Visit note: outdoor access chair

The customer runs nature and shooting-range outings for disabled guests. They build and repair their own field equipment, and want a single-seat tracked all-terrain wheelchair that they can keep running themselves. They expect 40 a year.

**Rider and ground**
- Rider and load are 160 kg. Hips need 450 mm clear.
- Laden, it must climb, descend and park on 20 degrees, and reach 5.5 km/h on the level.
- It rolls over 50 mm stones without throwing the rider about, and clears 100 mm stumps.
- Average ground pressure stays under 15 kPa, because they cross bog.
- Trips last three days with six hours of driving a day and no mains. For wildlife, it must also cover 2 km almost silently.

**Limits**
- The trailer takes 1,650 mm length, 1,150 mm width and 300 kg empty.
- Electrics stay under 60 V DC, so their own mechanics may work on them.
- It meets mud, rain and a hose. Drive, tracks and electrics must be reachable with hand tools.
- The footrest bears 1,600 N, the backrest 700 N rearward, and the hand control 800 N from a leaning rider.
- Rider and companion each need an emergency stop. A dead chair must be pushable.

**To carry**
At the rider's left stands their inert, solid resin display dummy of a long gun: 1.9 kg, with a round-ended foot of 114 x 34 mm. It must come off.

**Money and maker**
This is a premium product: reliability comes before price, but it isn't a cost-no-object job. The maker is a small metal fabrication and machining shop. Forty a year won't pay for moulds, and its lathe can't swing a 300 mm piece.

---

## What 20 degrees and a bog ask for

I size drive and belts at the limits: 300 kg empty plus 160 kg, so 460 kg or 4,513 N. I assume a rolling resistance of 0.1 on soft ground.

- Climb: 4,513 x (sin 20 + 0.1 cos 20) = 1,967 N, or 984 N a track. At the belt's cord radius of 165 mm that is 162 N m a drive wheel.
- Turning on the spot with friction 0.7: 0.7 x 4,513 x 1.022 / 4 / 0.84 = 961 N a track, or 159 N m. Turning on the slope asks for about 321 N m.
- Parking: 4,513 x sin 20 / 2 x 0.165 = 127 N m a side.
- Bog: the belts are 180 mm wide with a 169 mm tread, and rest on 1,022 mm between the end axles. 4,513 / (2 x 0.169 x 1.022) = 13.1 kPa. A 150 mm belt with the same edges would give 15.9 kPa and fail.

## Three choices that set the layout

| Choice | Option | Result |
|---|---|---|
| Energy | Batteries only | 451 N at 3 km/h and 80% efficiency is 470 W. Eighteen hours, using 80% of the charge, need 10.6 kWh: 121 kg of packs. The chair passes 300 kg |
| | Engine with hydraulic drive | The engine must run whenever the chair moves, so there is no silent 2 km |
| | **Engine-generator, two batteries, two motors** | About 40 kg for engine-generator and batteries, refuelled from a can |
| Drive | Gearmotor on the drive wheel's axis | Needs a 470 N m gearbox, at least 84 mm deep, where 31 mm is free beside the seat frame: at least 106 mm more width |
| | **Low gearmotor, chain up to a high wheel** | A smaller gearbox, its mass low, and the teeth off the ground |
| Wheels | Fixed to the frame | A 50 mm stone lifts that end by 50 mm |
| | **Two rocking bogies a side** | The pivot rises only 25 mm |

## Two kilometres without the engine

Two 25.6 V, 15 Ah batteries in series hold 768 Wh. The charge is held to 80%, so 614 Wh remain. Level soft ground takes about 157 Wh/km, which gives 3.9 km.

A 5 kW generator feeds the same 51 V bus. On a long descent the motors return energy: at 1.5 km/h on 20 degrees about 0.5 kW, which a 2 kW fan-cooled resistor burns.

## From motor to belt

Each motor gives 4.8 N m rated and 10.2 N m peak. The reduction is 15 x 45/13 = 51.9. At 89% efficiency the wheel gets 220 N m rated and 470 peak, against 162 and 321 needed. At 5,500 rpm the wheel turns at about 105 rpm, and 20 pitches of 51.84 mm a turn make 6.5 km/h.

- **Chain:** duplex 08B. 470 N m at the 91 mm pitch radius is 5.2 kN, against 37 kN breaking load.
- **Shaft:** 42CrMo4, 35 mm. Two opposite keyways leave a 25 mm core, which bears 16 x 470,000 / (π x 25³) = 153 MPa in shear. With about 258 N m of bending between chain wheel and hub, that makes some 314 MPa equivalent. This is just above the 305 MPa yield of normalised C45, so the shaft is of 42CrMo4, quenched and tempered to 650 MPa yield, and is to be tested at peak torque.
- **Bearings:** two 6207. At peak the inner one carries 5.2 x 141/177 from the chain and, with belt tension, 5.65 x 65.5/177 from the track: 6.2 kN.
- **Brake:** 3 N m on the motor holds 3 x 51.9 = 156 N m at the wheel, against 127.

The outer bearing sits in a ring bolted to an aluminium A-frame, so the wheel is held on both sides. Mud leaves the tooth ring through slots and ports in the rims.

## Keeping belt and bogies in place

Each bogie swings 12 degrees each way: 316 x sin 12 = 66 mm between its wheels. Stop forks catch a polyurethane buffer at both ends. The belt's pull tries to turn a rear bogie nose-up with an estimated 88 N m. Two torsion springs of 45 N m balance it.

The front idler slides in a box-section arm. Two springs push it with 2 x 21.2 x (305 - 255) = 2.1 kN, and a screw at the arm's rear sets them.

## A frame of flat oval tube

Two hoops of 72 x 30 x 2 tube surround the rider, with 510 mm between the back panel's sides. The tube's section modulus is 5,155 mm³ on edge and 3,354 mm³ flat.

- Footrest: 1,600 N at the front edge on one leg alone, 1,600 x 268 / 5,155 = 83 MPa below the struts that stand on the chassis. Above them their reaction about doubles it, so the legs are to be tested.
- Backrest: 700 x 544 / 4 / 3,354 = 28 MPa in one bow.
- Hand control: 800 N at 72 mm ahead of its ribs, on a plate 90 x 5, gives 154 MPa in S355.

## What each family is made of

| Pieces | Material | Process | What that asks of the shape |
|---|---|---|---|
| Webs, cheeks, forks, lugs | S355 | Laser, welded | Slots and openings locate the parts |
| Cross members, beams, idler arms | S355 box | Sawn, drilled, milled | Straight pieces |
| Hoops, knees, legs | S235 oval tube | Mandrel bending | Few, wide radii |
| Rockers, A-frames | 6061-T6 plate | Laser, then milled | Bores and edges in one set-up |
| Drive rims, 312 mm | 6061-T6 | Milled from plate | Too large for the lathe |
| Road and idler wheels | PA6 | Turned, dishes milled | Metal hubs, as nylon swells in the wet |
| Axles, pins, drive shafts | C45; drive shafts 42CrMo4 | Turned; shafts ground | Tapped ends |
| Deck, driver stands, back panel | 5052-H32 | Laser, bent or rolled | Open bends |
| Chain covers, control box, pod | PA12 | Powder printing | No mould; posts and ears built in |
| Cushion, back pad | Foam | Routed, cut | Simple blocks |

Belts, engine-generator, gearmotors, batteries, drivers, chains and bearings are bought.

## Wires that cross no joint

All motors sit on the chassis, so no cable crosses a moving joint; only the leads to the engine flex, as it shakes on its mounts. Control leads end in M12 plugs that can't be swapped. Two stop buttons in series, one by the joystick and one at the rear, cut the feed to contactor and brakes. A latching lever on each brake frees the chair for pushing.

## Building it and getting back in

1. Weld and coat the chassis and seat frame.
2. Fit gearmotors, shafts and chains, then press on the drive wheels and bolt up the A-frames.
3. Fit bogies and idlers, then work the belts on with the idlers drawn back.
4. Bolt in the deck and lower the engine.
5. Lower the seat frame over upright studs.
6. Fit batteries, drivers and switchgear from behind.

The chain's lower lid comes off with the drive wheel in place. Drive hub and outer bearing sit tight on the shaft. The shop presses them on; the customer gets a screw puller, a steel disc with an M20 screw. A thick steel pad, 25 mm across, lies in the recess of the shaft's end and keeps the screw out of the thread there. The shaft is at most 0.018 mm over size, which grips the 100 mm hub with about 16 MPa. At a friction of 0.15 the hub shifts at 16 x π x 35 x 100 x 0.15 = 26 kN, or 0.2 x 26 x 20 = 104 N m at the screw.

With the belt off, the disc draws off the A-frame by four M8 holes in its ring, which are kept full of grease, as the nuts behind the frame can't be reached. It then draws off the drive wheel by the holes of the five outer rim screws. The outer bearing is pulled through its balls, so it is renewed each time. An M20 rod in the shaft's tapped end, with a nut and a sleeve, draws the parts on again. The inner end has no thread, so the spare shaft comes with inner bearing, keys and chain wheel on.

## Check against the brief

| Target | Verdict |
|---|---|
| 160 kg rider and load | Drive sized for it; whole chair to be tested |
| 300 kg empty | 240 kg estimated; to be weighed |
| 1,650 x 1,150 mm | Met: 1,469 x 1,020, and 1,499 long with the idlers right forward, which leaves 151 for moving them |
| 450 mm at the hips | Met: 510 |
| 5.5 km/h | Met by calculation: 6.5 |
| Climb and park on 20° | Torque met by calculation: 220 against 162 N m, 156 against 127; parking missed with a belt thrown: 156 of 254. Tipping back uphill is still to be worked out from the laden centre of gravity |
| Descend 20° | Missed: braking can make the chair nod until the front pivots stand further forward |
| 50 mm stones | Bogie travel met: 66 mm; the ride is to be tested |
| 100 mm stumps | Met: 126 under the heel of the footrest |
| 15 kPa | Met: 13.1 average |
| Three days without mains | Fuel use to be tested |
| 2 km almost silently | 3.9 km calculated; to be tested |
| Under 60 V | 56 V generator setting; peak in a hard stop to be tested |
| Footrest, backrest, hand control | Stresses met in back bows, 28 of 235 MPa, and joystick plate, 154 of 355; legs, foot plate and welds to be tested |
| Two stops, pushable | Rider's stop met; the rear one, its top 396 mm above the ground, must move up to a walking companion's hand. Pushing with the brakes released takes 451 N laden on soft ground, plus the drive's drag: too much for one helper, so the customer must say how many push; effort to be tested |
| Mud, rain, hose | To be tested |
| Hand tools | Met for chain, belts and electrics; met by calculation for drive wheels and shafts: 104 N m at the puller's screw |
| Display dummy | Met: a cup and one screw |
| Price | Not costed |

I see three weak spots, and all are open. Braking downhill can make the chair nod on its front bogies, so the controller limits speed by slope, down to 1.5 km/h from 17 degrees. The front pivots must also move forward, as far as a laden tilt test with full brakes asks, and the idlers with them, as the road wheels would soon strike these; that costs torque in turns. The belt's guide is only about 6.5 mm deep, and a stone under a wheel in a hard turn can throw it. On 20 degrees the other brake then holds 156 of the 254 N m needed, so the belt needs a deeper guide: higher lugs, their height to be found in hard turns over stones, and idler arms whose front ends clear them. The hoops and tracks close both sides, so the rider boards from the front, over the footrest; I have yet to ask the customer whether their guests can.

The model that follows has neither the new places of pivots, idlers and rear stop nor the deeper guide with its idler arms. Next:

1. Place front pivots and idlers by the laden centre of gravity, then tilt the chair, nose down and nose up.
2. Find a maker who has a mould for the deeper, longer belt.
3. Test a drive shaft at peak torque.
4. Build the puller, and draw a drive wheel off and on with it.

5. Move the rear stop up to a walking companion's hand, and ask the customer how many push and whether their guests can board over the footrest.

All five hold up release.

design.py (build123d, millimetres) builds the pieces and their assembly, and ends with product, the parts list, where each made piece names the folder of its shop programs. Its other words: bodies: what moves as one, the first standing still; joins: how the copies of a body hold; joints: a tree, each at 0 in the pose drawn; stops: copies that meet at the end of a range; couples: gears, screws, belts and cables; followers: pushed along until they touch; springs: their two ends; cables: drawn only; order: each copy with the way it comes from, and how far; show: about six seconds of the product at work; carries: the load of its use; yearly: how many are made in a year; spec: the ratings, loads, sizes and flows of such a product; drives: what moves each axis; tools: tool points with their payload. Part 1 of 5:

FILE: design.py
"""Tracked all-terrain wheelchair: a petrol generator and two batteries feed two gearmotors, which drive the tracks by chain."""

import math
from functools import cache

from build123d import *


# x points to the rear, y to the rider's right. A size named _Y is measured from the middle of the chair, _U from the middle of a track.
SIDES = (-1, 1)
ENDS = (-1, 1)

# Track
TRACK_Y, TRACK_W = 420, 180
TRACK_T, CARCASS_T, TRACK_PITCHES, CORD_DEPTH = 28, 19, 68, 9
LUG_H, LUG_L, LUG_W, LUG_FLANK, CHANNEL_W = 7, 20, 38, 12, 108  # steel-cored drive lugs in a channel between two guide lips

# Axes
DRIVE_Z, DRIVE_R = 600, 156
WHEEL_R = 114
AXLE_Z = TRACK_T + WHEEL_R  # all four bogies stand level
PIVOT_X, AXLE_DX, AXLE_DZ = 353, 158, 101
PIVOT_Z = AXLE_Z + AXLE_DZ
IDLER_X, IDLER_Z = -674, 381
BOGIE_SWING = 12  # each way
TENSION_BACK, TENSION_ON = 25, 30  # the bogies' swing moves the idler 19 back and 22 on; the rest is for the belt's tolerance and wear

# Wheels, axles and rockers
WHEEL_U, WHEEL_W, WHEEL_EDGE = 20, 32, 8
DISH_IN_R, DISH_OUT_R, DISH_EDGE = 38, 84, 3
ROAD_DISH, IDLER_DISH = 20, 10  # their depths
AXLE_D, WHEEL_BEARING_D, WHEEL_BEARING_W = 20, 47, 14  # 6204-2RS
WHEEL_SEAT_D, WHEEL_LAND_D, NAVE_D, NAVE_GRIP = 46.98, 41, 56, 0.08  # N7 seats in a knurled hub
NAVE_FLANGE_D, NAVE_SINK_D, NAVE_SINK = 64, 66, 4.5  # a flange and a retaining ring hold each wheel on its hub
CLIP_D, CLIP_GROOVE_D, CLIP_T, CLIP_PLAY = 62, 53.5, 2, 0.1
WAIST_D, WAIST_EDGE = 90, 0.5  # the flanks that run beside the lugs are square
WHEEL_OUT = WHEEL_U + WHEEL_W
SHOULDER_D, SPACER_L = 26, WHEEL_W - 2 * WHEEL_BEARING_W
ROCKER_U, ROCKER_T, ROCKER_EDGE = 66, 10, 2
ROCKER_TOP, ROCKER_END = (0, 18, 43), (165, -AXLE_DZ, 54)
ROCKER_SHOULDER_R, ROCKER_BELLY_R = 165, 256
ROCKER_SLOT, ROCKER_SLOT_W = ((41, -55), (103, -80)), 37
CAP_D, CAP_T, CAP_HEAD_D, CAP_H, CAP_HEX, CAP_SOCKET = 60, 4, 44, 14, 22, 8
CAP_FLUTES, CAP_FLUTE_D, CAP_FLUTE_R = 12, 8, 24
CAP_M, CAP_SHANK, CAP_TAP, CAP_DRILL = 12, 22, 26, 32
CAP_RELIEF_D, RELIEF_L, CAP_MOUTH, CHIP_ROOM = 9.5, 4, 0.5, 1.5
CLAMP_GAP = 0.5
PIVOT_D, BOSS_D, BOSS_U, BUSH_D, BUSH_L, BUSH_FLANGE = 25, 40, 60, 30, 25, 2.5
PIVOT_PLAY = 0.08  # off the pin; the bushes close by half of it when they are pressed in
DUST_CAP_D, DUST_CAP_L, DUST_CAP_T = 45, 10, 3.3
BUFFER_D, BUFFER_BORE, BUFFER_L, FORK_U, FORK_T, FORK_PRONG = 56, 25.92, 12, 55, 8, 30
# The track's pull turns a rear bogie nose-up with 88 N m. Two torsion springs round its boss, each wound up to 45 N m, hold it level
COIL_WIRE, COIL_R, COIL_PITCH, COIL_TURNS, COIL_SET, COIL_LEG, COIL_U = 9, 29, 9.5, 3, 26, 55, 25.5
PEG_D, PEG_R, PEG_ANGLE, PEG_U, PEG_EAR_R = 12, 60, 200, 33, 13  # one leg bears on a peg in the cheeks
STAY_L, STAY_HOLE, STAY_DEPTH = 140, 12.1, 4.5  # the other on a stay between the rockers, under the pivot

# Chassis
BEAM_Z, BEAM_H, BEAM_W, BEAM_X, BOX_WALL, BOX_R = 235, 50, 30, 322, 3, 5
CHEEK_T, CHEEK_LOBE_R, GUSSET_R = 3, 42, 45
ARM_ROOT_R = 12  # the cheek's corner under the idler arm
FOOT_X, FOOT_Z, CROSS = 251, 334, 40
PLUG_D, PLUG_T, PLUG_IN, PLUG_SPIGOT_D = 60, 8, 18, 19.2  # the spigot's play takes up the weldment's tolerance
ARM_H, ARM_FRONT, ARM_REAR, ARM_END_T = 70, -742, -286, 10
ARM_DRAINS, ARM_DRAIN_D = [-720 + 80 * k for k in range(6)], 12
SADDLE_L, SADDLE_T, SADDLE_PLAY, SADDLE_DROP = 146, 3, 0.5, 24  # it rides on the axle, and covers the arm's slots at every setting
SLIDE_FRONT, SLIDE_HEAD, SLIDE_TONGUE_H, SLIDE_RELIEF_D = 24, 15, 17, 9
SLIDE_PLAY, SLIDE_GROOVE = 1.2, (6, 1)  # for precision tube to EN 10305-5, whose seam runs in the groove
RECOIL_D, RECOIL_BORE, RECOIL_FREE, RECOIL_L, RECOIL_Z = 20, 10, 305, 255, 20  # two ISO 10243 springs of 21.2 N/mm push each idler with 2.1 kN
SPRING_NUT_L, RECOIL_MOST = 40, 26  # the slide's tongue meets the nut before the springs are overworked
TENSION_M, TENSION_L, TENSION_COLLAR_D, TENSION_COLLAR, TENSION_STUB_M, TENSION_STUB, TENSION_HEX = 16, 108, 22, 8, 12, 30, 6
TENSION_RELIEF_D, TENSION_CENTRE = 13, 5
LASER_PLAY = 0.3

# A-frame and hub
FRAME_U, FRAME_T, FRAME_EDGE, FRAME_R = 54, 10, 4, 127
FRAME_IN_X, FRAME_OUT_X, FRAME_KNEE_Z, FRAME_SLOPE = 182, 320, 385, 38
RING_D, RING_T, RING_SPIGOT_D = 244, 14, 90
PULL_HOLES, PULL_PCD = 4, 210  # tapped M8; a screw puller draws the A-frame and its bearing off the shaft by them
DISC_D, DISC_T, DISC_SINK, DISC_BOSS_D, DISC_H, DISC_EYE_D = 182, 6, 4, 88, 13, 58
HUB_BOLTS, HUB_PCD = 10, 144
SHAFT_D, SHAFT_BEARING_D, SHAFT_BEARING_W, SHAFT_COLLAR_D = 35, 72, 17, 45  # 6207
END_CAP_D, END_CAP_FLOOR, END_CAP_BORE, END_CAP_LIP = 55, 3.5, 44, 3
SEAL_BORE, SEAL_D, SEAL_W, SEAL_SEAT = 50, 62, 7, 8.5
SPIGOT_D, SPIGOT_L = 26, 4  # centres the end cap in the shaft
SHAFT_TIGHT = 35.01  # k6 under both bearings, the chain wheel and the hub
SHAFT_M, SHAFT_TAP, SHAFT_DRILL = 20, 32, 42
RIM_IN_R, RIM_WEB, RIM_EDGE = 136, 6, 4
RIM_WINDOW_D, RIM_WINDOW_PCD = 34, 158
MUD_PORT_D, MUD_PORT_PCD = 24, 242  # one at each end of every pocket of the tooth ring
HUB_D, HUB_SLEEVE_D, HUB_SCREWS, HUB_SCREW_PCD = 116, 60, 5, 90
TEETH, TOOTH_RING_ID, TOOTH_RING_PCD, TOOTH_BOLT_D = 20, 176, 200, 8.2
TOOTH_GAP, TOOTH_SLOT, TOOTH_ROOT_R = 23, 20, 112  # a pocket's mouth, and the mud slot under the lug
KEY_W, KEY_H, KEY_L, KEY_DEPTH, KEY_Y, KEY_TURNS = 10, 8, 125, 5, 392.5, (0, 180)  # two keys to DIN 6885
RING_U = FRAME_U + FRAME_T
DISC_U = RING_U + RING_T - DISC_SINK

# Web and chain drive
WEB_Y, WEB_T = 318, 6
WEB_OUT = WEB_Y + WEB_T
WEB_BASE_X, WEB_SLOPE, WEB_BAND_Z, WEB_TOP_R = 141, 16, 300, 112
WEB_WINDOW = ((61, 319, 6), (114, 319, 6), (70, 436, 15))
RIB_R, RIB_Z, RIB_KNEE_Z, RIB_TOP_R, RIB_T, RIB_H, RIB_KNEE_R = 43, 333, 450, 108, 3, 30, 40
COVER_H, COVER_EDGE, COVER_WALL, COVER_EAR = 12, 10, 2.5, 4
COVER_SCREWS = [(e * x, z) for x, z in ((83, 508), (82, 682)) for e in ENDS]
COVER_SEAM_Z, COVER_SEAM, COVER_POST_R, LID_INSERT = 485, 0.6, 6.5, (6, 9.5)  # the seam lies behind the drive wheel
COVER_EYE_D, COVER_COLLAR = 63, 16  # the collar guards the chain wheel's hub
CHAIN_LID_SCREWS = [(-59, 463), (59, 463), (0, 278)]
CUP_D, CUP_L, CUP_SPIGOT_D, CUP_SEAT, CUP_BORE, CUP_FLOAT = 84, 25, 80, 19, 72.02, 1  # H7; this bearing floats, and the outer one sets the shaft
CUP_FLANGE_D, CUP_FLANGE_T, CUP_SCREWS, CUP_PCD = 110, 8, 4, 97
CUP_RELIEF_D, CUP_RELIEF, CUP_PORT_D = 64, 1, 40  # the press's anvil reaches the shaft's end through the port
CUP_COVER_D, CUP_COVER_W = 47, 4  # an H8 seat for the end cover VK 47 x 4, which shuts the port afterwards
CHAIN_PITCH, CHAIN_LINKS, CHAIN_ROLLER, CHAIN_H, CHAIN_W, CHAIN_ROWS = 12.7, 52, 8.51, 11.8, 31, 13.92  # ISO 606 08B-2
CHAIN_Y, PINION_TEETH, CHAIN_WHEEL_TEETH = 344.5, 13, 45
CHAIN_WHEEL_Y, CHAIN_WHEEL_L, PINION_Y, PINION_L = 329, 48, 327, 29
MOTOR_AXIS_Z, MOTOR_TILT, MOTOR_D, MOTOR_INSET = 351, 6, 88, 30
MOTOR_Z = 470.5  # the gearbox's output, where the chain's 52 links put it
MOTOR_OFFSET = MOTOR_AXIS_Z - MOTOR_Z
MOTOR_PILOT_D, GEARBOX_W, GEARBOX_D, GEARBOX_TOP, GEARBOX_H = 40, 92, 84, 44, 212
SPLINES, SPLINE_ROOT_D, SPLINE_D, SPLINE_W = 6, 21, 25, 5  # ISO 14
MOTOR_SET = (-9, 1)  # the gearmotor slides in slots, which take up 2 per cent of chain wear
JACK_M, JACK_L, JACK_X, JACK_INSET, JACK_GAP, JACK_LUG_W, JACK_LUG_T, JACK_EAR = 12, 45, -62, 16, 6, 30, 12, (10, 22)
MOTOR_SCREWS = [(e * 24, z) for z in (-70, -145) for e in ENDS]  # below the chain, where a key reaches them
LEVER_AT, LEVER_L, LEVER_SWING = (48, 23), 70, 20  # the brake's hand release

# Seat frame
TUBE_H, TUBE_WALL = 72, 2
TUBE_W, HOOP_Y = 30, 272  # flat oval tube; 510 stay clear for the hips of a rider of 160 kg
HOOP_IN, HOOP_OUT = HOOP_Y - TUBE_W / 2, HOOP_Y + TUBE_W / 2
HOOP_Z, LOW_HOOP_Z, HOOP_REAR, HOOP_SEAM_X, KNEE_R = 795, 641, 247, 17, 270
HOOP_R = 140
HOOP_X = HOOP_REAR - HOOP_R
HEEL_X, HEEL_Z, LEG_TILT, LEG_L, HEEL_R, TOE_L = -494, 120, 22, 450, 140, 262
SHEET_T, PLATE_T, LUG_T = 3, 5, 6
POST_W, POST_X = 25, -5
PANEL_LOW = 593
PANEL_T, PANEL_END, PANEL_TOP = 2, 25, 816  # the back panel lines both hoops
RIVET_D, RIVET_HOLE, RIVET_X, RIVET_Y = 4.8, 4.9, 55, 70
PAD_T, PAD_LOW, PAD_TOP, PAD_ARC = 25, 606, 828, 60
SEAT_Z, PAN_T, SEAT_FRONT, SEAT_REAR, SEAT_FRONT_R, CUSHION_T, CUSHION_EDGE = 562, 8, -363, 229, 45, 34, 32
SEAT_Y, SEAT_REAR_R = 250, 120
PAN_SLOT_W, PAN_SLOT_PITCH, PAN_SLOTS = 20, 40, ((-220, 160, 11), (150, 110, 5))  # they drain the cushion: x, length and count of each row
HANGER_T, HANGER_X, HANGER_IN_Y, HANGER_R = 5, 112, 195, 6
HANGER_TAB_X, HANGER_NOSE, HANGER_OUT_Y, HANGER_WINDOW = 66, (145, 231), 314, (50, 210, 246)
HANGER_Y, HANGER_TOP = HOOP_Y - HANGER_T / 2, LOW_HOOP_Z - TUBE_H / 2
LEDGE_X, LEDGE_T, LEDGE_Y, LEDGE_ROOT, LEDGE_TIP, LEDGE_TAB = 92, 15, 195, 32, 10, 12  # four ledges on the webs carry the seat frame
STUD_Y, STUD_HOLE, SEAT_STUD_L, SEAT_STUD_IN, LEDGE_TAP = 301, 10, 35, 14, (16, 21)  # upright studs guide it down and hold it
PAN_SCREWS = [(x, s * 215) for s in SIDES for x in (-70, 70)]
BELT_X, BELT_Y, BELT_SLOPE = 130, 215, 50  # the lap belt's anchors lie behind and below the hips
BELT_SCREWS = [(BELT_X, s * BELT_Y) for s in SIDES]
RAIL, RAIL_WALL = 25, 2
STRUT_H, STRUT_FOOT_L, STRUT_FOOT_T, TAB_L, TAB_W, TAB_T = 44, 40, 8, 30, 40, 15
STEP_CORNER, STEP_RIM, STEP_WING = 18, 24, -115
STEP_Y, STEP_LIP, STEP_HEEL, STEP_R = 305, 40, 70, 4  # side lips and heel stop keep the feet on the plate
STEP_FRONT, STEP_RIM_END = -(TOE_L + 2 * SHEET_T), STEP_WING - 5

# Hand control
DESK_Z, DESK_FRONT, DESK_REAR, DESK_R = 742, -412, -140, 44
DESK_IN_Y, DESK_Y = 214, 304  # 26 clear of the track
DESK_RIB_X, DESK_RIB_H, DESK_TONGUE = (-325, -185), 17, 10  # a rib on each flat of the knee carries a rider who leans on the plate
POD_H, POD_WALL, POD_EDGE, POD_REAR, POD_TAIL = 20, 2.5, 16, -279, (-160, 12)
POD_BEVEL, POD_PLAY, LEAD_Y, LEAD_D = 8, 0.5, 245, 6  # the lead leaves through a grommet, and runs down the inner side of the knee
POD_DRAIN, GROMMET_D, GROMMET_WAIST = (-325, 272), 10, 8
STICK = (-357, (DESK_IN_Y + DESK_Y) / 2)
STICK_BASE_D, STICK_BASE_H, STICK_BALL_D, STICK_BALL_H, STICK_H, STICK_TILT = 63, 18, 22, 20, 77, 20
STICK_SCREWS = [(STICK[0] + e * 24, STICK[1]) for e in ENDS]
RIDER_STOP, KEY_SWITCH = (-301, 231), (-301, HOOP_Y)
STOP_RISE = 16  # the rider's stop stands above key and joystick base, for a palm
POD_SCREWS = [(-396, STICK[1]), *[(-335, STICK[1] + s * 34) for s in SIDES], (-230, 297.5)]
BUTTON_M, BUTTON_NUT, BUTTON_TRAVEL, KEY_TURN = 16, (19, 3), 3, 90

# Inert dummy and its holder
DUMMY_Y, DUMMY_W, DUMMY_FOOT = 308, 34, 230
BUTT_L, BUTT_W, BUTT_CUP_H, BUTT_CUP_WALL, BUTT_SCREWS = 114, 34, 18, 3, (-30, 30)
BUTT_CUP_FLOOR = 5
DUMMY_SCREW, DUMMY_LUG_R = (-296, 729), 15

# Engine
ENGINE_X = -40
SHROUD_SKIRT = ((425, -300, 264, 168, 60), (432, -308, 270, 172, 66), (444, -308, 270, 172, 66), (456, -293, 268, 165, 60),
                (485, -293, 260, 165, 60), (487, -293, 259, 162, 60))
SHROUD_CROWN = (SHROUD_SKIRT[-1], (510, -290, 252, 158, 60), (528, -280, 247, 149, 58), (538, -262, 244, 138, 55), (543, -235, 242, 122, 50))
SHROUD_FACET = 12
MOUNT_X, MOUNT_Y, MOUNT_D, MOUNT_H = -185, 105, 40, 30
SPRING_X, SPRING_Y, SPRING_Z, SPRING_TILT, SPRING_D, SPRING_WIRE, SPRING_L = 207, 150, 326, 27, 46, 7, 96
SPRING_SEAT_W = 50
SHIELD_X, SHIELD_Y, SHIELD_Z, SHIELD_TOP, SHIELD_T, SHIELD_R = (80, 226), (-122, 70), 313, 396, 1.5, 2
SHIELD_SCREWS = [(x, y) for x in (110, 196) for y in (-32, 32)]

# Deck and electrics
DECK_X, DECK_T, DECK_H, DECK_R = 228, 3, 48, 4
SHIM_T, SHIMS, SHIM_L, SHIM_H = 1, 2, 400, 34  # on each side; one more or less as the weldment's width asks
DECK_TOP, DECK_Y = BEAM_Z + DECK_T, WEB_Y - SHIMS * SHIM_T
DECK_BOLTS, DECK_BOLT_Z, DECK_BOLT_D, DECK_NOTCH_W = (-181, -40, 40, 181), 270, 7, 14
GUARD_X, GUARD_TOP = (128, 162), 354  # an ear of each side flange keeps stones off the battery
CABLE_WAY, CABLE_WAY_H = (-200, 56), 18  # the rear flange is lower ahead of the switchgear
LOOM_Y, LOOM_LOW_Z, LOOM_POSTS = 150, 274, (-100, 40)
BATTERY_X, BATTERY_T, BATTERY_TOP, BATTERY_SEAM_X = 103, 106, 436, 131
BATTERY_Y, BATTERY_W = 243, 130
BATTERY_SCREWS = [(e * 35, f * 45) for f in ENDS for e in ENDS]  # from under the deck
STAND_X, STAND_FOOT, STAND_R, STAND_SCREW_X = 159, 48, 8, 195
DRIVER_T, DRIVER_W, DRIVER_Z, DRIVER_H = 19, 112, 295, 85
DRIVER_SCREWS = [(e * 50, DRIVER_Z + f * 34) for f in ENDS for e in ENDS]
RESISTOR_X, RESISTOR_Y, RESISTOR_L, RESISTOR_W, RESISTOR_H, RESISTOR_HOLES = -105, -182, 196, 100, 37, 208
FAN, FAN_H, FAN_PITCH = 92, 25, 96  # two fans blow down through the resistor and the deck
TRAY_X, TRAY_Y, TRAY_T, TRAY_R, TRAY_TOP = (250, 376), (-282, 62), 2, 3, 296  # the switchgear lies behind the engine, under a lid
TRAY_LID_SCREWS, TRAY_LID_LOW_Z = (-250, 30), 284
GEAR_X, GEAR_HOLES, GEAR_Z = 320, 84, BEAM_Z + TRAY_T
CONVERTER_Y, FUSE_Y, BRANCH_Y, CONTACTOR_Y, BUSBAR_Y = -250, -198, -46, 4, 45
ISOLATOR_Y, INLET_Y, PANEL_UNIT_Z, PANEL_UNIT_M = -142, -88, 259, 22  # in the tray's rear wall
ISOLATOR_SLOT, ISOLATOR_SCREWS = (42, 18), (-29, 29)
GEAR_NUTS = [(GEAR_X + e * GEAR_HOLES / 2, y) for y in (CONVERTER_Y, FUSE_Y, BRANCH_Y, CONTACTOR_Y, BUSBAR_Y) for e in ENDS]
RESISTOR_NUTS = [(RESISTOR_X + e * RESISTOR_HOLES / 2, RESISTOR_Y) for e in ENDS]
STAND_NUTS = [(STAND_SCREW_X, s * BATTERY_Y + e * 40) for s in SIDES for e in ENDS]
DECK_NUTS = RESISTOR_NUTS + STAND_NUTS
BATTERY_HOLES = [(BATTERY_X + x, s * BATTERY_Y + y) for s in SIDES for x, y in BATTERY_SCREWS]
CLINCH_D = 6.4
BOX_Y, BOX_L, BOX_H, BOX_D, BOX_T = 190, 190, 88, 40, 3  # control box
BOX_EARS = (-BOX_L / 2 - 10, BOX_L / 2 + 10)
BOX_SCREWS = [(e * (BOX_L / 2 - 6), f * (BOX_H / 2 - 6)) for f in ENDS for e in ENDS]
BOX_PORTS, BOX_PORT_D = [22 * k for k in range(-3, 4)], 26
# No plug fits another lead's socket: each has an M12 coding (IEC 61076-2) or a pole count of its own
PORT_CODES = (("Left driver", "A", 8), ("Engine", "Y", 8), ("Contactor", "M", 6), ("Supply", "T", 4), ("Seat", "B", 5), ("Right driver", "A", 12),
              ("Hand control", "A", 17))
BOX_STOP = (40, 22)
GASKET_T, GASKET_SQUEEZE, LID_T = 3, 1, 4  # closed-cell EPDM, squeezed by a third
RIVET_NUT_D, RIVET_NUT_FLANGE = 7, (10, 1)
BOARD_L, BOARD_W, BOARD_T, BOARD_Y, BOARD_Z = 150, 56, 1.6, -2, 8
BOARD_HOLES = [(e * (BOARD_L / 2 - 5), f * (BOARD_W / 2 - 5)) for f in ENDS for e in ENDS]
BOARD_SOCKETS = [(x, 0) for x in (-61, -39, -19, -5, 9, 31, 59)] + [(50, -19)]
INSERT_D, INSERT_L = 4, 5

CLEAR = {3: 3.4, 4: 4.5, 5: 5.5, 6: 6.6, 8: 9, 10: 11, 12: 13, 16: 16.2, 20: 21}
SINK = {3: 6.8, 5: 11.2}  # ISO 10642
PITCH = {3: 0.5, 4: 0.7, 5: 0.8, 6: 1, 8: 1.25, 10: 1.5, 12: 1.75, 16: 2, 20: 2.5}
UP = (Align.CENTER, Align.CENTER, Align.MIN)
DOWN = (Align.CENTER, Align.CENTER, Align.MAX)


def sin(degrees):
    return math.sin(math.radians(degrees))


def cos(degrees):
    return math.cos(math.radians(degrees))


def tan(degrees):
    return math.tan(math.radians(degrees))


def circle_of(count, diameter, start=90):
    return [(diameter / 2 * cos(start + 360 * k / count), diameter / 2 * sin(start + 360 * k / count)) for k in range(count)]


def leg_x(z):
    return HEEL_X + (z - HEEL_Z) * tan(LEG_TILT)


KNEE_X = leg_x(HOOP_Z) + KNEE_R * tan((90 - LEG_TILT) / 2)
KNEE_Z = HOOP_Z - KNEE_R


def knee_x(z, radius=KNEE_R):
    return KNEE_X - math.sqrt(radius**2 - (z - KNEE_Z) ** 2)


def outline(*corners, plane=Plane.XY):
    """A sketch through (x, y) corners. A third number breaks that corner: a radius, or a chamfer if negative."""
    with BuildSketch(plane) as sketch:
        Polygon(*[c[:2] for c in corners], align=None)
        for x, y, size in (c for c in corners if len(c) > 2):
            corner = min(sketch.vertices(), key=lambda v: math.dist((v.X, v.Y), (x, y)))
            fillet(corner, size) if size > 0 else chamfer(corner, -size)
    return sketch.sketch


def half_section(*corners):
    """The half section of a round piece, through (diameter, z) corners."""
    return outline(*[(c[0] / 2, *c[1:]) for c in corners], plane=Plane.XZ)


def both_halves(*corners):
    return [*corners, *[(-c[0], *c[1:]) for c in reversed(corners)]]


def tapped(m, thread, drilled, face, way=-1):
    """Half-section corners of a blind tapped hole, from its mouth to the drill's point."""
    core = m - PITCH[m]
    return [(m, face, -0.5), (m, face + way * thread), (core, face + way * thread), (core, face + way * drilled),
            (0, face + way * (drilled + core / 2 * tan(20)))]


def tangents(circles):
    """Outward directions of the straight runs of a band laid anticlockwise round (x, y, r) circles."""
    return [math.degrees(math.atan2(b[1] - a[1], b[0] - a[0]) - math.acos((a[2] - b[2]) / math.dist(a[:2], b[:2])))
            for a, b in zip(circles, circles[1:] + circles[:1])]


def rim_point(circle, angle, offset=0):
    return (circle[0] + (circle[2] + offset) * cos(angle), circle[1] + (circle[2] + offset) * sin(angle))


def band(circles, offset=0):
    """The face inside a band round the circles."""
    ways = tangents(circles)
    with BuildSketch() as sketch:
        with BuildLine():
            for k, c in enumerate(circles):
                wrap = (ways[k] - ways[k - 1]) % 360
                ThreePointArc(*[rim_point(c, ways[k - 1] + wrap * f, offset) for f in (0, 0.5, 1)])
                Line(rim_point(c, ways[k], offset), rim_point(circles[(k + 1) % len(circles)], ways[k], offset))
        make_face()
    return sketch.sketch


def along_band(circles, count, pitch_offsets, phase=0):
    """Evenly pitched places on a band, from the top of the first circle on; their y points outward."""
    ways, runs = tangents(circles), []
    for k, c in enumerate(circles):
        wrap = (ways[k] - ways[k - 1]) % 360
        a, b = Vector(rim_point(c, ways[k])), Vector(rim_point(circles[(k + 1) % len(circles)], ways[k]))
        runs.append((math.radians(wrap) * (c[2] + pitch_offsets[k]), lambda f, c=c, w=ways[k - 1],
                     wrap=wrap: Location(rim_point(c, w + wrap * f), w + wrap * f - 90)))
        runs.append(((b - a).length, lambda f, a=a, b=b, w=ways[k]: Location(a + (b - a) * f, w - 90)))
    total, top = sum(r[0] for r in runs), math.radians((90 - ways[-1]) % 360) * (circles[0][2] + pitch_offsets[0])
    places = []
    for i in range(count):
        rest = (top + (i + phase) * total / count) % total
        for length, place in runs:
            if rest <= length:
                places.append(place(rest / length))
                break
            rest -= length
    return places


def level(z):
    return Plane.XY.offset(z)


# ---- Running gear

TRACK_WHEELS = [(0, DRIVE_Z, DRIVE_R), (IDLER_X, IDLER_Z, WHEEL_R), (-PIVOT_X - AXLE_DX, AXLE_Z, WHEEL_R), (PIVOT_X + AXLE_DX, AXLE_Z, WHEEL_R)]


@cache
def make_track():
    cord = [CORD_DEPTH] * len(TRACK_WHEELS)
    with BuildPart() as track:
        with BuildSketch():
            add(band(TRACK_WHEELS, CARCASS_T))
            add(band(TRACK_WHEELS, -LUG_H), mode=Mode.SUBTRACT)
        extrude(amount=TRACK_W / 2, both=True)
        fillet(track.edges().group_by(Axis.Z)[0] + track.edges().group_by(Axis.Z)[-1], 5)
        extrude(band(TRACK_WHEELS), CHANNEL_W / 2, both=True, mode=Mode.SUBTRACT)
        with BuildSketch() as tread:
            add(band(TRACK_WHEELS, TRACK_T))
            add(band(TRACK_WHEELS, CARCASS_T - 2), mode=Mode.SUBTRACT)
            with Locations(*along_band(TRACK_WHEELS, TRACK_PITCHES, cord, -0.2)):
                Polygon((-2.5, CARCASS_T - 3), (2.5, CARCASS_T - 3), (2.5, CARCASS_T + 2), (9, TRACK_T + 1), (-9, TRACK_T + 1), (-2.5, CARCASS_T + 2),
                        align=None, mode=Mode.SUBTRACT)
        extrude(amount=TRACK_W / 2 - 5.5, both=True)
        with BuildSketch():
            with Locations(*along_band(TRACK_WHEELS, TRACK_PITCHES, cord)):
                Polygon(*both_halves((LUG_L / 2 - (LUG_H + 1) * tan(LUG_FLANK), -LUG_H), (LUG_L / 2, 1)), align=None)
        extrude(amount=LUG_W / 2, both=True)
    return track.part


def wheel_face(z, way, dish, edge=WHEEL_EDGE):
    """Half-section corners of a wheel's side, from its bore out to the tread."""
    return [(NAVE_D - NAVE_GRIP, z + way * NAVE_SINK, -0.8), (NAVE_SINK_D, z + way * NAVE_SINK), (NAVE_SINK_D, z, -0.5), (2 * DISH_IN_R, z, DISH_EDGE),
            (2 * DISH_IN_R, z + way * dish, DISH_EDGE), (2 * DISH_OUT_R, z + way * dish, DISH_EDGE), (2 * DISH_OUT_R, z, DISH_EDGE),
            (2 * WHEEL_R, z, edge)]


CLIP_FROM = NAVE_SINK - CLIP_T - CLIP_PLAY


def nave(length):
    """Nylon swells in the wet, so the bearings sit in a metal hub. Its knurl turns with the wheel; its flange and ring take the side thrust."""
    def seat(z, way):
        return [(WHEEL_LAND_D, z + way * WHEEL_BEARING_W), (WHEEL_SEAT_D, z + way * WHEEL_BEARING_W), (WHEEL_SEAT_D, z, -0.8)]

    groove = [(NAVE_D, CLIP_FROM), (CLIP_GROOVE_D, CLIP_FROM), (CLIP_GROOVE_D, NAVE_SINK), (NAVE_D, NAVE_SINK)]
    flange = [(NAVE_D, length - NAVE_SINK), (NAVE_FLANGE_D, length - NAVE_SINK, -0.3), (NAVE_FLANGE_D, length, -0.8)]
    with BuildPart() as hub:
        revolve(half_section(*seat(0, 1), (NAVE_D, 0, -0.8), *groove, *flange, *reversed(seat(length, -1))), Axis.Z)
    return hub.part


@cache
def make_wheel_hub():
    return nave(2 * WHEEL_OUT)


@cache
def make_idler_hub():
    return nave(WHEEL_W)


@cache
def make_road_wheel():
    """Two treads on one hub: the bearings stand far apart against the side thrust of skid steering, and the lugs pass between."""
    waist = [(2 * WHEEL_R, -WHEEL_U, -WAIST_EDGE), (WAIST_D, -WHEEL_U), (WAIST_D, WHEEL_U), (2 * WHEEL_R, WHEEL_U, -WAIST_EDGE)]
    with BuildPart() as wheel:
        revolve(half_section(*wheel_face(-WHEEL_OUT, 1, ROAD_DISH), *waist, *reversed(wheel_face(WHEEL_OUT, -1, ROAD_DISH))), Axis.Z)
    return wheel.part


@cache
def make_idler_wheel():
    with BuildPart() as wheel:
        revolve(half_section(*wheel_face(0, 1, IDLER_DISH, -WAIST_EDGE), *reversed(wheel_face(WHEEL_W, -1, IDLER_DISH))), Axis.Z)
    return wheel.part


def spindle(middle_d, middle_u, end_u):
    """A fixed axle with a shoulder and two journals, tapped at both ends for cap screws."""
    half = [(middle_d, middle_u, -0.5), (AXLE_D - 0.02, middle_u), (AXLE_D - 0.02, end_u, -0.8), *tapped(CAP_M, CAP_TAP, CAP_DRILL, end_u)]
    with BuildPart() as axle:
        revolve(half_section(*half, *[(c[0], -c[1], *c[2:]) for c in reversed(half)]), Axis.Z)
    return axle.part


@cache
def make_axle():
    return spindle(SHOULDER_D, WHEEL_OUT - WHEEL_BEARING_W, ROCKER_U + ROCKER_T - CLAMP_GAP)


@cache
def make_idler_axle():
    return spindle(SHOULDER_D - 0.04, WHEEL_U, WHEEL_OUT + SPACER_L - CLAMP_GAP)


@cache
def make_pivot_pin():
    return spindle(PIVOT_D - PIVOT_PLAY, ROCKER_U, ROCKER_U + ROCKER_T - CLAMP_GAP)


def sleeve(outer, bore, length, edge=0.3):
    with BuildPart() as ring:
        revolve(half_section((bore, 0, -edge), (outer, 0, -edge), (outer, length, -edge), (bore, length, -edge)), Axis.Z)
    return ring.part


@cache
def make_bearing_spacer():
    return sleeve(SHOULDER_D, AXLE_D + 0.2, SPACER_L)


@cache
def make_rocker_spacer():
    return sleeve(SHOULDER_D, AXLE_D + 0.2, ROCKER_U - WHEEL_OUT)


@cache
def make_buffer():
    with BuildPart() as buffer:
        with BuildSketch():
            Circle(BUFFER_D / 2)
            Circle(BUFFER_BORE / 2, mode=Mode.SUBTRACT)
        extrude(amount=BUFFER_L)
    return buffer.part


def arc_between(a, b, radius):
    """Ends of a hollow arc that touches the circles a and b from outside, on the left of the way from a to b."""
    p, q, ra, rb = Vector(a[:2]), Vector(b[:2]), a[2] + radius, b[2] + radius
    span, way = (q - p).length, (q - p).normalized()
    reach = (ra**2 - rb**2 + span**2) / (2 * span)
    centre = p + way * reach + Vector(-way.Y, way.X) * math.sqrt(ra**2 - reach**2)
    return p + (centre - p) * (a[2] / ra), q + (centre - q) * (b[2] / rb)


ROCKER_HOLES = [(0, 0), (-AXLE_DX, -AXLE_DZ), (AXLE_DX, -AXLE_DZ)]


def rocker_outline():
    neck, wrist = arc_between(ROCKER_TOP, ROCKER_END, ROCKER_SHOULDER_R)
    belly, _ = arc_between(ROCKER_END, (-ROCKER_END[0], *ROCKER_END[1:]), ROCKER_BELLY_R)
    with BuildSketch() as sketch:
        with BuildLine():
            flank = [RadiusArc(neck, wrist, -ROCKER_SHOULDER_R), ThreePointArc(wrist, rim_point(ROCKER_END, 0), belly)]
            mirror(flank, Plane.YZ)
            ThreePointArc(neck, rim_point(ROCKER_TOP, 90), (-neck.X, neck.Y))
            RadiusArc(belly, (-belly.X, belly.Y), -ROCKER_BELLY_R)
        make_face()
        for e in ENDS:
            add(band([(e * x, y, ROCKER_SLOT_W / 2) for x, y in ROCKER_SLOT]), mode=Mode.SUBTRACT)
    return sketch.sketch


@cache
def make_rocker():
    with BuildPart() as rocker:
        extrude(rocker_outline(), ROCKER_T)
        fillet(rocker.edges().group_by(Axis.Z)[-1], ROCKER_EDGE)
        with Locations(*ROCKER_HOLES):
            Hole(AXLE_D / 2)
        with Locations((0, -PEG_R)):
            Cylinder(STAY_HOLE / 2, STAY_DEPTH, align=UP, mode=Mode.SUBTRACT)
    return rocker.part


PEG = (PEG_R * cos(PEG_ANGLE), PEG_R * sin(PEG_ANGLE))
COIL_LEAN = math.degrees(math.acos((COIL_R + (COIL_WIRE + PEG_D) / 2) / PEG_R))
COIL_FROM, COIL_TO = PEG_ANGLE - COIL_LEAN, COIL_LEAN - 90
COIL_WRAP = 360 * COIL_TURNS + COIL_FROM - COIL_TO
COIL_L = COIL_PITCH * COIL_WRAP / 360


def coil_leg(angle, way, z):
    """Root and tip of a leg that leaves the coil at that angle, anticlockwise (way = 1) or clockwise."""
    root = Vector(COIL_R * cos(angle), COIL_R * sin(angle), z)
    return root, root + Vector(-sin(angle), cos(angle)) * way * COIL_LEG


def bogie_spring(rise):
    """It runs clockwise from the peg to the stay, so that a bogie which turns nose-up winds it tighter."""
    with BuildPart() as spring:
        with BuildLine() as wire:
            Line(*reversed(coil_leg(COIL_FROM, 1, 0)))
            add(Helix(COIL_PITCH, COIL_L, COIL_R, direction=(0, 0, rise), lefthand=rise > 0, mode=Mode.PRIVATE).rotate(Axis.Z, COIL_FROM + 90 - 90 * rise))
            Line(*coil_leg(COIL_TO, -1, rise * COIL_L))
        for run in wire.edges():
            with BuildSketch(Plane(run @ 0, z_dir=run % 0)):
                Circle(COIL_WIRE / 2)
            sweep(path=run, is_frenet=True)
    return spring.part


@cache
def make_left_hand_spring():
    return bogie_spring(1)


@cache
def make_right_hand_spring():
    return bogie_spring(-1)


@cache
def make_spring_peg():
    with BuildPart() as peg:
        Cylinder(PEG_D / 2, 2 * PEG_U)
    return peg.part


CAP_SECTION = ((0, -CAP_SHANK), (CAP_M, -CAP_SHANK, -1.2), (CAP_M, -RELIEF_L), (CAP_RELIEF_D, -RELIEF_L), (CAP_RELIEF_D, 0), (CAP_D, 0, -0.5),
               (CAP_D, CAP_T, -0.8), (CAP_HEAD_D, CAP_T), (CAP_HEAD_D, CAP_H, -1),
               (CAP_HEX, CAP_H, -CAP_MOUTH), (CAP_HEX, CAP_H - CAP_SOCKET - CHIP_ROOM), (0, CAP_H - CAP_SOCKET - CHIP_ROOM))


@cache
def make_cap_screw():
    with BuildPart() as screw:
        revolve(half_section(*CAP_SECTION), Axis.Z)
        with BuildSketch(level(CAP_H)):
            RegularPolygon(CAP_HEX / 2 + 0.05, 6, major_radius=False, rotation=30)
            with PolarLocations(CAP_FLUTE_R, CAP_FLUTES):
                Circle(CAP_FLUTE_D / 2)
        extrude(amount=-CAP_SOCKET, mode=Mode.SUBTRACT)
    return screw.part


@cache
def make_dust_cap():
    with BuildPart() as cap:
        revolve(half_section((PIVOT_D + 0.2, 0, -0.3), (DUST_CAP_D, 0, -1), (DUST_CAP_D, DUST_CAP_L, -0.5), (BOSS_D + 0.8, DUST_CAP_L, -0.5),
                             (BOSS_D + 0.8, DUST_CAP_T), (PIVOT_D + 0.2, DUST_CAP_T, -0.3)), Axis.Z)
    return cap.part


# ---- Chassis weldment

def box_section(w, h, wall=BOX_WALL, r=BOX_R):
    with BuildSketch() as section:
        RectangleRounded(w, h, r)
        RectangleRounded(w - 2 * wall, h - 2 * wall, r - wall, mode=Mode.SUBTRACT)
    return section.sketch


CROSS_Y = TRACK_Y + FRAME_U - PLUG_T
RIVET_NUTS = [*[BOX_Y + ear for ear in BOX_EARS], *TRAY_LID_SCREWS]


@cache
def make_front_cross_member():
    with BuildPart() as member:
        extrude(box_section(CROSS, CROSS), CROSS_Y, both=True)
    return member.part


@cache
def make_rear_cross_member():
    with BuildPart() as member:
        extrude(box_section(CROSS, CROSS), CROSS_Y, both=True)
        with BuildSketch(Plane.YZ.offset(CROSS / 2)):
            with Locations(*[(0, -y) for y in RIVET_NUTS]):
                Circle(RIVET_NUT_D / 2)
        extrude(amount=-BOX_WALL, mode=Mode.SUBTRACT)
    return member.part


@cache
def make_end_plug():
    top, pilot = FRAME_T - CLAMP_GAP, CROSS - 2 * BOX_WALL - 0.4
    with BuildPart() as plug:
        revolve(half_section((CAP_M, -PLUG_T - PLUG_IN, -0.5), (pilot, -PLUG_T - PLUG_IN, -1), (pilot, -PLUG_T), (PLUG_D, -PLUG_T, -0.5), (PLUG_D, 0, -0.5),
                             (PLUG_SPIGOT_D, 0), (PLUG_SPIGOT_D, top, -1), (CAP_M, top, -0.5)), Axis.Z)
    return plug.part


@cache
def make_side_beam():
    with BuildPart() as beam:
        extrude(box_section(BEAM_W, BEAM_H), BEAM_X, both=True)
    return beam.part


@cache
def make_beam_end():
    with BuildPart() as end:
        with BuildSketch():
            RectangleRounded(BEAM_W - 2, BEAM_H - 2, BOX_R - 1)
            with Locations((0, BOX_WALL + 3 - BEAM_H / 2)):
                Circle(2, mode=Mode.SUBTRACT)  # drain
        extrude(amount=CHEEK_T)
    return end.part


def swing_point(angle):
    """Where the inner axle of a rear bogie stands when the bogie has swung by that angle."""
    return (PIVOT_X - AXLE_DX * cos(angle) - AXLE_DZ * sin(angle), PIVOT_Z - AXLE_DZ * cos(angle) + AXLE_DX * sin(angle))


@cache
def make_stop_fork():
    """It hangs from a cross member, and its two prongs catch the bogie's buffer at both ends of its swing."""
    # The fork stands behind the wheel
    (high_x, high), (low_x, low) = swing_point(BOGIE_SWING), swing_point(-BOGIE_SWING)
    high, low, throat, top = high + BUFFER_D / 2, low - BUFFER_D / 2, low_x + BUFFER_D / 2 + 3, FOOT_Z + 29
    back, front = throat + 36, FOOT_X - 29
    with BuildPart() as plate:
        with BuildSketch():
            add(outline((FOOT_X + 29, top, 8), (front, top, 8), (front, high + 42, 20), (high_x - 14, high + 14, 6), (high_x - 14, high, 4), (throat, high, 25),
                        (throat, low, 20), (low_x - 14, low, 4), (low_x - 14, low - FORK_PRONG / 2, 6), (throat - 8, low - FORK_PRONG, 30),
                        (back, low - FORK_PRONG / 2, 20), (back, high, 60), (FOOT_X + 29, FOOT_Z - 40, 60)))
            with Locations((FOOT_X, FOOT_Z)):
                RectangleRounded(CROSS + LASER_PLAY, CROSS + LASER_PLAY, BOX_R, mode=Mode.SUBTRACT)
        extrude(amount=FORK_T)
    return plate.part


@cache
def make_cheek():
    # Behind the A-frame's front foot, its top edge rises to the top of the idler arm as a gusset
    beam_top, post_top, keel = BEAM_Z + BEAM_H, FOOT_Z + 30, PIVOT_Z - CHEEK_LOBE_R
    arm_top, arm_bottom, nose = IDLER_Z + ARM_H / 2 - 6, IDLER_Z - ARM_H / 2, -FRAME_OUT_X - 5
    with BuildPart() as cheek:
        with BuildSketch():
            add(outline((-PIVOT_X, keel), (-FOOT_X, BEAM_Z), (FOOT_X, BEAM_Z), (PIVOT_X, keel), (PIVOT_X, beam_top), (FRAME_OUT_X - 2, beam_top, 6),
                        (FRAME_OUT_X - 2, post_top, 6), (FRAME_IN_X - 2, post_top, 6),
                        (FRAME_IN_X - 2, beam_top, GUSSET_R), (2 - FRAME_IN_X, beam_top, GUSSET_R), (2 - FRAME_IN_X, post_top, 6),
                        (ARM_REAR + 4, arm_top, 2), (ARM_REAR - 4, arm_top, 2), (nose, FRAME_KNEE_Z, 2),
                        (nose, arm_bottom, 2), (2 - FRAME_OUT_X, arm_bottom - 6, ARM_ROOT_R), (2 - FRAME_OUT_X, beam_top, 6), (-PIVOT_X, beam_top)))
            with Locations((PIVOT_X + PEG[0], PIVOT_Z + PEG[1])):
                Circle(PEG_EAR_R)
                Circle((PEG_D + LASER_PLAY) / 2, mode=Mode.SUBTRACT)
            for e in ENDS:
                with Locations((e * PIVOT_X, PIVOT_Z)):
                    Circle(CHEEK_LOBE_R)
                with Locations((e * PIVOT_X, PIVOT_Z)):
                    Circle((BOSS_D + LASER_PLAY) / 2, mode=Mode.SUBTRACT)
                with Locations((e * FOOT_X, FOOT_Z)):
                    RectangleRounded(CROSS + LASER_PLAY, CROSS + LASER_PLAY, BOX_R, mode=Mode.SUBTRACT)
        extrude(amount=CHEEK_T)
    return cheek.part


@cache
def make_pivot_boss():
    return sleeve(BOSS_D, BUSH_D, 2 * BOSS_U, 0.8)


ARM_SLOT_W = SHOULDER_D + 0.4
ARM_SLOT = (IDLER_X - TENSION_ON + 0.2 - ARM_REAR, IDLER_X + TENSION_BACK - 0.2 - ARM_REAR)


@cache
def make_idler_arm():
    with BuildPart() as arm:
        extrude(Plane.YZ * box_section(ARM_H, BEAM_W), ARM_FRONT - ARM_REAR)
        extrude(band([(x, 0, ARM_SLOT_W / 2) for x in ARM_SLOT]), BEAM_W, both=True, mode=Mode.SUBTRACT)
        with BuildSketch(Plane.XZ.offset(ARM_H / 2)):
            with Locations(*[(x - ARM_REAR, 0) for x in ARM_DRAINS]):
                Circle(ARM_DRAIN_D / 2)
        extrude(amount=-BOX_WALL, mode=Mode.SUBTRACT)
    return arm.part

@cache
def make_slot_cover():
    """A saddle on the idler arm, between the idler's two discs."""
    inner, roof = BEAM_W / 2 + SADDLE_PLAY, ARM_H / 2 + SADDLE_PLAY
    with BuildPart() as cover:
        with BuildSketch(Plane.ZY):
            add(outline(*both_halves((inner + SADDLE_T, -SADDLE_DROP), (inner + SADDLE_T, roof + SADDLE_T, BOX_R + SADDLE_T))))
            add(outline(*both_halves((inner, -SADDLE_DROP), (inner, roof, BOX_R))), mode=Mode.SUBTRACT)
        extrude(amount=SADDLE_L / 2, both=True)
        Hole((SHOULDER_D + LASER_PLAY) / 2)
    return cover.part


@cache
def make_arm_end():
    with BuildPart() as end:
        with BuildSketch():
            RectangleRounded(BEAM_W - 2, ARM_H - 2, BOX_R - 1)
            Circle(CLEAR[TENSION_STUB_M] / 2, mode=Mode.SUBTRACT)
        extrude(amount=ARM_END_T)
    return end.part


SLIDE_H, SLIDE_W, SLIDE_EDGE = ARM_H - 2 * BOX_WALL - SLIDE_PLAY, BEAM_W - 2 * BOX_WALL - SLIDE_PLAY, 1.5
SLIDE_REAR = SLIDE_HEAD + RECOIL_L - RECOIL_MOST
SPRING_NUT_X = IDLER_X + SLIDE_HEAD + RECOIL_L
SLIDE_RELIEFS = [(SLIDE_HEAD + SLIDE_RELIEF_D / 3, e * (SLIDE_TONGUE_H / 2 + SLIDE_RELIEF_D / 3)) for e in ENDS]
NUT_BACK = ARM_REAR - TENSION_COLLAR - SPRING_NUT_X - SPRING_NUT_L


def slide_outline():
    """A head for the axle and both springs' ends, and a tongue that keeps the springs apart and steers the idler."""
    half = [(-SLIDE_FRONT, SLIDE_H / 2), (SLIDE_HEAD, SLIDE_H / 2), (SLIDE_HEAD, SLIDE_TONGUE_H / 2), (SLIDE_REAR, SLIDE_TONGUE_H / 2)]
    with BuildSketch() as sketch:
        add(outline(*half, *[(x, -y) for x, y in reversed(half)]))
        with Locations(*SLIDE_RELIEFS):
            Circle(SLIDE_RELIEF_D / 2, mode=Mode.SUBTRACT)
    return sketch.sketch


def in_arm(start, end):
    """A bar that runs in the idler arm, with a groove in each side for the tube's seam."""
    (wide, deep), w, h = SLIDE_GROOVE, SLIDE_W / 2, SLIDE_H / 2
    half = [(wide / 2, deep - w), (wide / 2, -w), (h, -w, -SLIDE_EDGE), (h, w, -SLIDE_EDGE), (wide / 2, w), (wide / 2, w - deep)]
    with BuildPart() as bar:
        extrude(outline(*both_halves(*half), plane=Plane.YZ.offset(start)), end - start, dir=(1, 0, 0))
    return bar.part


@cache
def make_slide():
    with BuildPart() as slide:
        add(in_arm(-SLIDE_FRONT, SLIDE_REAR))
        extrude(slide_outline(), SLIDE_W, both=True, mode=Mode.INTERSECT)
        Hole(SHOULDER_D / 2)
        with Locations(Plane.YZ.offset(-SLIDE_FRONT)):
            Cylinder(8 / 2, SLIDE_FRONT, align=UP, mode=Mode.SUBTRACT)
    return slide.part


@cache
def make_spring_nut():
    with BuildPart() as block:
        add(in_arm(0, SPRING_NUT_L))
        with Locations(Plane.YZ):
            Hole(TENSION_M / 2)
    return block.part


TENSION_TIP, TENSION_NECK = -TENSION_COLLAR - TENSION_L, -TENSION_COLLAR - RELIEF_L
TENSION_SECTION = ((0, TENSION_TIP + TENSION_CENTRE / 2), (TENSION_CENTRE, TENSION_TIP), (TENSION_M, TENSION_TIP, -1.5), (TENSION_M, TENSION_NECK),
                   (TENSION_RELIEF_D, TENSION_NECK), (TENSION_RELIEF_D, -TENSION_COLLAR),
                   (TENSION_COLLAR_D, -TENSION_COLLAR, -0.3), (TENSION_COLLAR_D, 0, -0.3), (TENSION_STUB_M, 0), (TENSION_STUB_M, TENSION_STUB, -1.2),
                   (TENSION_HEX, TENSION_STUB),
                   (TENSION_HEX, TENSION_STUB - TENSION_HEX - CHIP_ROOM), (0, TENSION_STUB - TENSION_HEX - CHIP_ROOM))


@cache
def make_tension_screw():
    with BuildPart() as screw:
        revolve(half_section(*TENSION_SECTION), Axis.Z)
        with BuildSketch(level(TENSION_STUB)):
            RegularPolygon(TENSION_HEX / 2 + 0.05, 6, major_radius=False, rotation=30)
        extrude(amount=-TENSION_HEX, mode=Mode.SUBTRACT)
    return screw.part


LEDGE_Z = SEAT_Z - HANGER_T
CUP_HOLES = circle_of(CUP_SCREWS, CUP_PCD, 45)
WEB_M6 = [(x, DECK_BOLT_Z) for x in DECK_BOLTS] + [(x, DRIVE_Z + z) for x, z in CUP_HOLES]


@cache
def make_web():
    def edge(z):
        return WEB_BASE_X - (z - BEAM_Z - BEAM_H) * tan(WEB_SLOPE)

    post_in, post_out, post_top = FOOT_X - 35, FOOT_X + 33, FOOT_Z + 34
    with BuildPart() as web:
        with BuildSketch():
            add(outline(*both_halves((DECK_X, BEAM_Z, 10), (post_out, BEAM_Z + BEAM_H, 10), (post_out, post_top, 10), (post_in, post_top, 10),
                                     (post_in, WEB_BAND_Z, 10),
                                     (edge(WEB_BAND_Z), WEB_BAND_Z, 3), (edge(480), 480, 20), (WEB_TOP_R - 3, 518, 20), (WEB_TOP_R - 3, DRIVE_Z))))
            with Locations((0, DRIVE_Z)):
                Circle(WEB_TOP_R)
            with Locations(*COVER_SCREWS[2:]):
                Circle(COVER_POST_R + 2)
            for e in ENDS:
                with Locations((e * FOOT_X, FOOT_Z)):
                    RectangleRounded(CROSS + LASER_PLAY, CROSS + LASER_PLAY, BOX_R, mode=Mode.SUBTRACT)
                add(band([(e * x, z, r) for x, z, r in WEB_WINDOW][::e]), mode=Mode.SUBTRACT)
            near, far = -RIB_R - 2, -150
            add(outline(*[(x, MOTOR_AXIS_Z - x * tan(MOTOR_TILT) + e * 34 + MOTOR_SET[e > 0], 3) for x, e in ((near, -1), (near, 1), (far, 1), (far, -1))]),
                mode=Mode.SUBTRACT)
            for x, z, d in ((0, 0, MOTOR_PILOT_D + LASER_PLAY), *[(*at, CLEAR[8]) for at in MOTOR_SCREWS]):
                add(band([(x, MOTOR_Z + z + shift, d / 2) for shift in MOTOR_SET]), mode=Mode.SUBTRACT)
            for d, places in ((CUP_SPIGOT_D + LASER_PLAY, [(0, DRIVE_Z)]), (5, COVER_SCREWS), (CLEAR[5], CHAIN_LID_SCREWS), (6, WEB_M6)):
                with Locations(*places):
                    Circle(d / 2, mode=Mode.SUBTRACT)
            with Locations(*[(e * LEDGE_X, LEDGE_Z - LEDGE_ROOT / 2) for e in ENDS]):
                Rectangle(LEDGE_T + LASER_PLAY, LEDGE_TAB + LASER_PLAY, mode=Mode.SUBTRACT)
        extrude(amount=WEB_T)
    return web.part


@cache
def make_jack_lug():
    # Its screw pushes the gearmotor down and holds it against the chain's pull
    with BuildPart() as lug:
        with BuildSketch():
            add(outline(*both_halves((JACK_LUG_W / 2, -JACK_INSET - JACK_LUG_W / 2, 10), (JACK_LUG_W / 2, 0))))
            with Locations((0, -JACK_INSET)):
                Circle(JACK_M / 2, mode=Mode.SUBTRACT)
        extrude(amount=JACK_LUG_T)
    return lug.part


RIB_FLARE = math.degrees(math.asin(RIB_TOP_R / math.hypot(RIB_R, DRIVE_Z - RIB_KNEE_Z)) - math.atan2(RIB_R, DRIVE_Z - RIB_KNEE_Z))


def rib_outline(inset=0):
    """The chain case seen from the side: parallel below the drive wheel, flared behind it."""
    low, top = (0, RIB_Z, RIB_R - inset), (0, DRIVE_Z, RIB_TOP_R - inset)
    knee = (RIB_R + RIB_KNEE_R, RIB_KNEE_Z - RIB_KNEE_R * tan(RIB_FLARE / 2), RIB_KNEE_R + inset)
    with BuildSketch() as sketch:
        with BuildLine():
            flank = [Line(rim_point(low, 0), rim_point(knee, 180)), ThreePointArc(*[rim_point(knee, 180 - RIB_FLARE * f) for f in (0, 0.5, 1)]),
                     Line(rim_point(knee, 180 - RIB_FLARE), rim_point(top, -RIB_FLARE))]
            mirror(flank, Plane.YZ)
            ThreePointArc(*[rim_point(top, a) for a in (-RIB_FLARE, 90, 180 + RIB_FLARE)])
            ThreePointArc(*[rim_point(low, a) for a in (180, 270, 0)])
        make_face()
    return sketch.sketch


RIB_SEAM_Z, RIB_SEAM = 415, 1


@cache
def make_rib_wall():
    with BuildPart() as wall:
        with BuildSketch():
            add(rib_outline())
            add(rib_outline(RIB_T), mode=Mode.SUBTRACT)
            with Locations((-RIB_R, RIB_SEAM_Z)):
                Rectangle(4 * RIB_T, RIB_SEAM, mode=Mode.SUBTRACT)
        extrude(amount=RIB_H)
    return wall.part


def chain_shell(screws, way):
    """The outer face of the chain case above (way = 1) or below its seam, with an ear and a post for each screw."""
    with BuildPart() as shell:
        extrude(rib_outline(), COVER_H)
        fillet(shell.edges().group_by(Axis.Z)[-1], COVER_EDGE)
        with BuildSketch():
            for x, z in screws:
                add(band([(x, z, COVER_POST_R), (x / 2, max(z, RIB_Z), COVER_POST_R)]))
        extrude(amount=COVER_EAR)
        with BuildSketch():
            with Locations(*screws):
                Circle(COVER_POST_R)
        extrude(amount=-RIB_H)
        with BuildPart(mode=Mode.SUBTRACT) as room:
            extrude(rib_outline(COVER_WALL), COVER_H - COVER_WALL)
            fillet(room.edges().group_by(Axis.Z)[-1], COVER_EDGE - COVER_WALL)
        split(bisect_by=Plane((0, COVER_SEAM_Z + way * COVER_SEAM / 2, 0), z_dir=(0, way, 0)))
    return shell.part


@cache
def make_chain_cover():
    with BuildPart() as cover:
        add(chain_shell(COVER_SCREWS, 1))
        with Locations(*COVER_SCREWS):
            Hole(CLEAR[5] / 2)
        with Locations((0, DRIVE_Z, COVER_H - COVER_WALL)):
            Cylinder(COVER_EYE_D / 2 + COVER_WALL, COVER_COLLAR, align=UP)
            Hole(COVER_EYE_D / 2)
    return cover.part


@cache
def make_chain_lid():
    """Screwed from inside the web, it slides down from behind the drive wheel and bares the chain's link and the motor's screws."""
    with BuildPart() as lid:
        add(chain_shell(CHAIN_LID_SCREWS, -1))
        with Locations(*[(*at, -RIB_H) for at in CHAIN_LID_SCREWS]):
            Cylinder(LID_INSERT[0] / 2, LID_INSERT[1] + 2, align=UP, mode=Mode.SUBTRACT)
    return lid.part


@cache
def make_bearing_cup():
    """Bolted to the finished web; its spigot's play lets it settle in line with the outer bearing."""
    mouth, floor, shoulder = WEB_T - 1, -CUP_SEAT - CUP_RELIEF, CUP_COVER_W - CUP_L
    with BuildPart() as cup:
        revolve(half_section((CUP_COVER_D, -CUP_L, -0.5), (CUP_D, -CUP_L, -2), (CUP_D, -CUP_FLANGE_T), (CUP_FLANGE_D, -CUP_FLANGE_T, -0.5),
                             (CUP_FLANGE_D, 0, -0.5), (CUP_SPIGOT_D, 0), (CUP_SPIGOT_D, mouth, -0.5), (CUP_BORE, mouth, -1), (CUP_BORE, -CUP_SEAT),
                             (CUP_RELIEF_D, -CUP_SEAT), (CUP_RELIEF_D, floor), (CUP_PORT_D, floor), (CUP_PORT_D, shoulder), (CUP_COVER_D, shoulder)), Axis.Z)
        with Locations(*CUP_HOLES):
            Hole(CLEAR[6] / 2)
    return cup.part


@cache
def make_seat_ledge():
    """Its origin lies on its top edge at the web, and its tab stands in the web's slot."""
    tab, reach = [-(LEDGE_ROOT + e * LEDGE_TAB) / 2 for e in ENDS], LEDGE_Y - WEB_Y
    with BuildPart() as ledge:
        extrude(outline((0, 0), (reach, 0, -2), (reach, -LEDGE_TIP, 3), (-30, -LEDGE_ROOT, 30), (0, -LEDGE_ROOT), (0, tab[1]), (WEB_T - 1, tab[1]),
                        (WEB_T - 1, tab[0]), (0, tab[0])), LEDGE_T / 2, both=True)
        with BuildSketch(Plane.XY):
            with Locations((STUD_Y - WEB_Y, 0)):
                Polygon(*[(c[0] / 2, c[1]) for c in tapped(8, *LEDGE_TAP, 0)], (0, 0), align=None)
        revolve(axis=Axis((STUD_Y - WEB_Y, 0, 0), (0, 1, 0)), mode=Mode.SUBTRACT)
    return ledge.part


@cache
def make_strut_tab():
    # A tapped pad on the front cross member, on which a strut of the seat frame lands
    with BuildPart() as tab:
        with BuildSketch():
            RectangleRounded(TAB_L, TAB_W, 3)
            Circle(8 / 2, mode=Mode.SUBTRACT)
        extrude(amount=TAB_T)
    return tab.part


@cache
def make_spring_seat():
    reach = (FOOT_X - CROSS / 2 - SPRING_X - LUG_T * sin(SPRING_TILT)) / cos(SPRING_TILT)
    with BuildPart() as seat:
        with BuildSketch():
            add(outline((reach, -SPRING_SEAT_W / 2), (reach, SPRING_SEAT_W / 2), (-SPRING_D / 2, SPRING_SEAT_W / 2, 20),
                        (-SPRING_D / 2, -SPRING_SEAT_W / 2, 20)))
            add(band([(x, 0, CLEAR[8] / 2) for x in (0, 10)]), mode=Mode.SUBTRACT)
        extrude(amount=-LUG_T)
    return seat.part


# ---- Drive wheel and outer frame

FRAME_FEET = [(e * FOOT_X, FOOT_Z - DRIVE_Z) for e in ENDS]
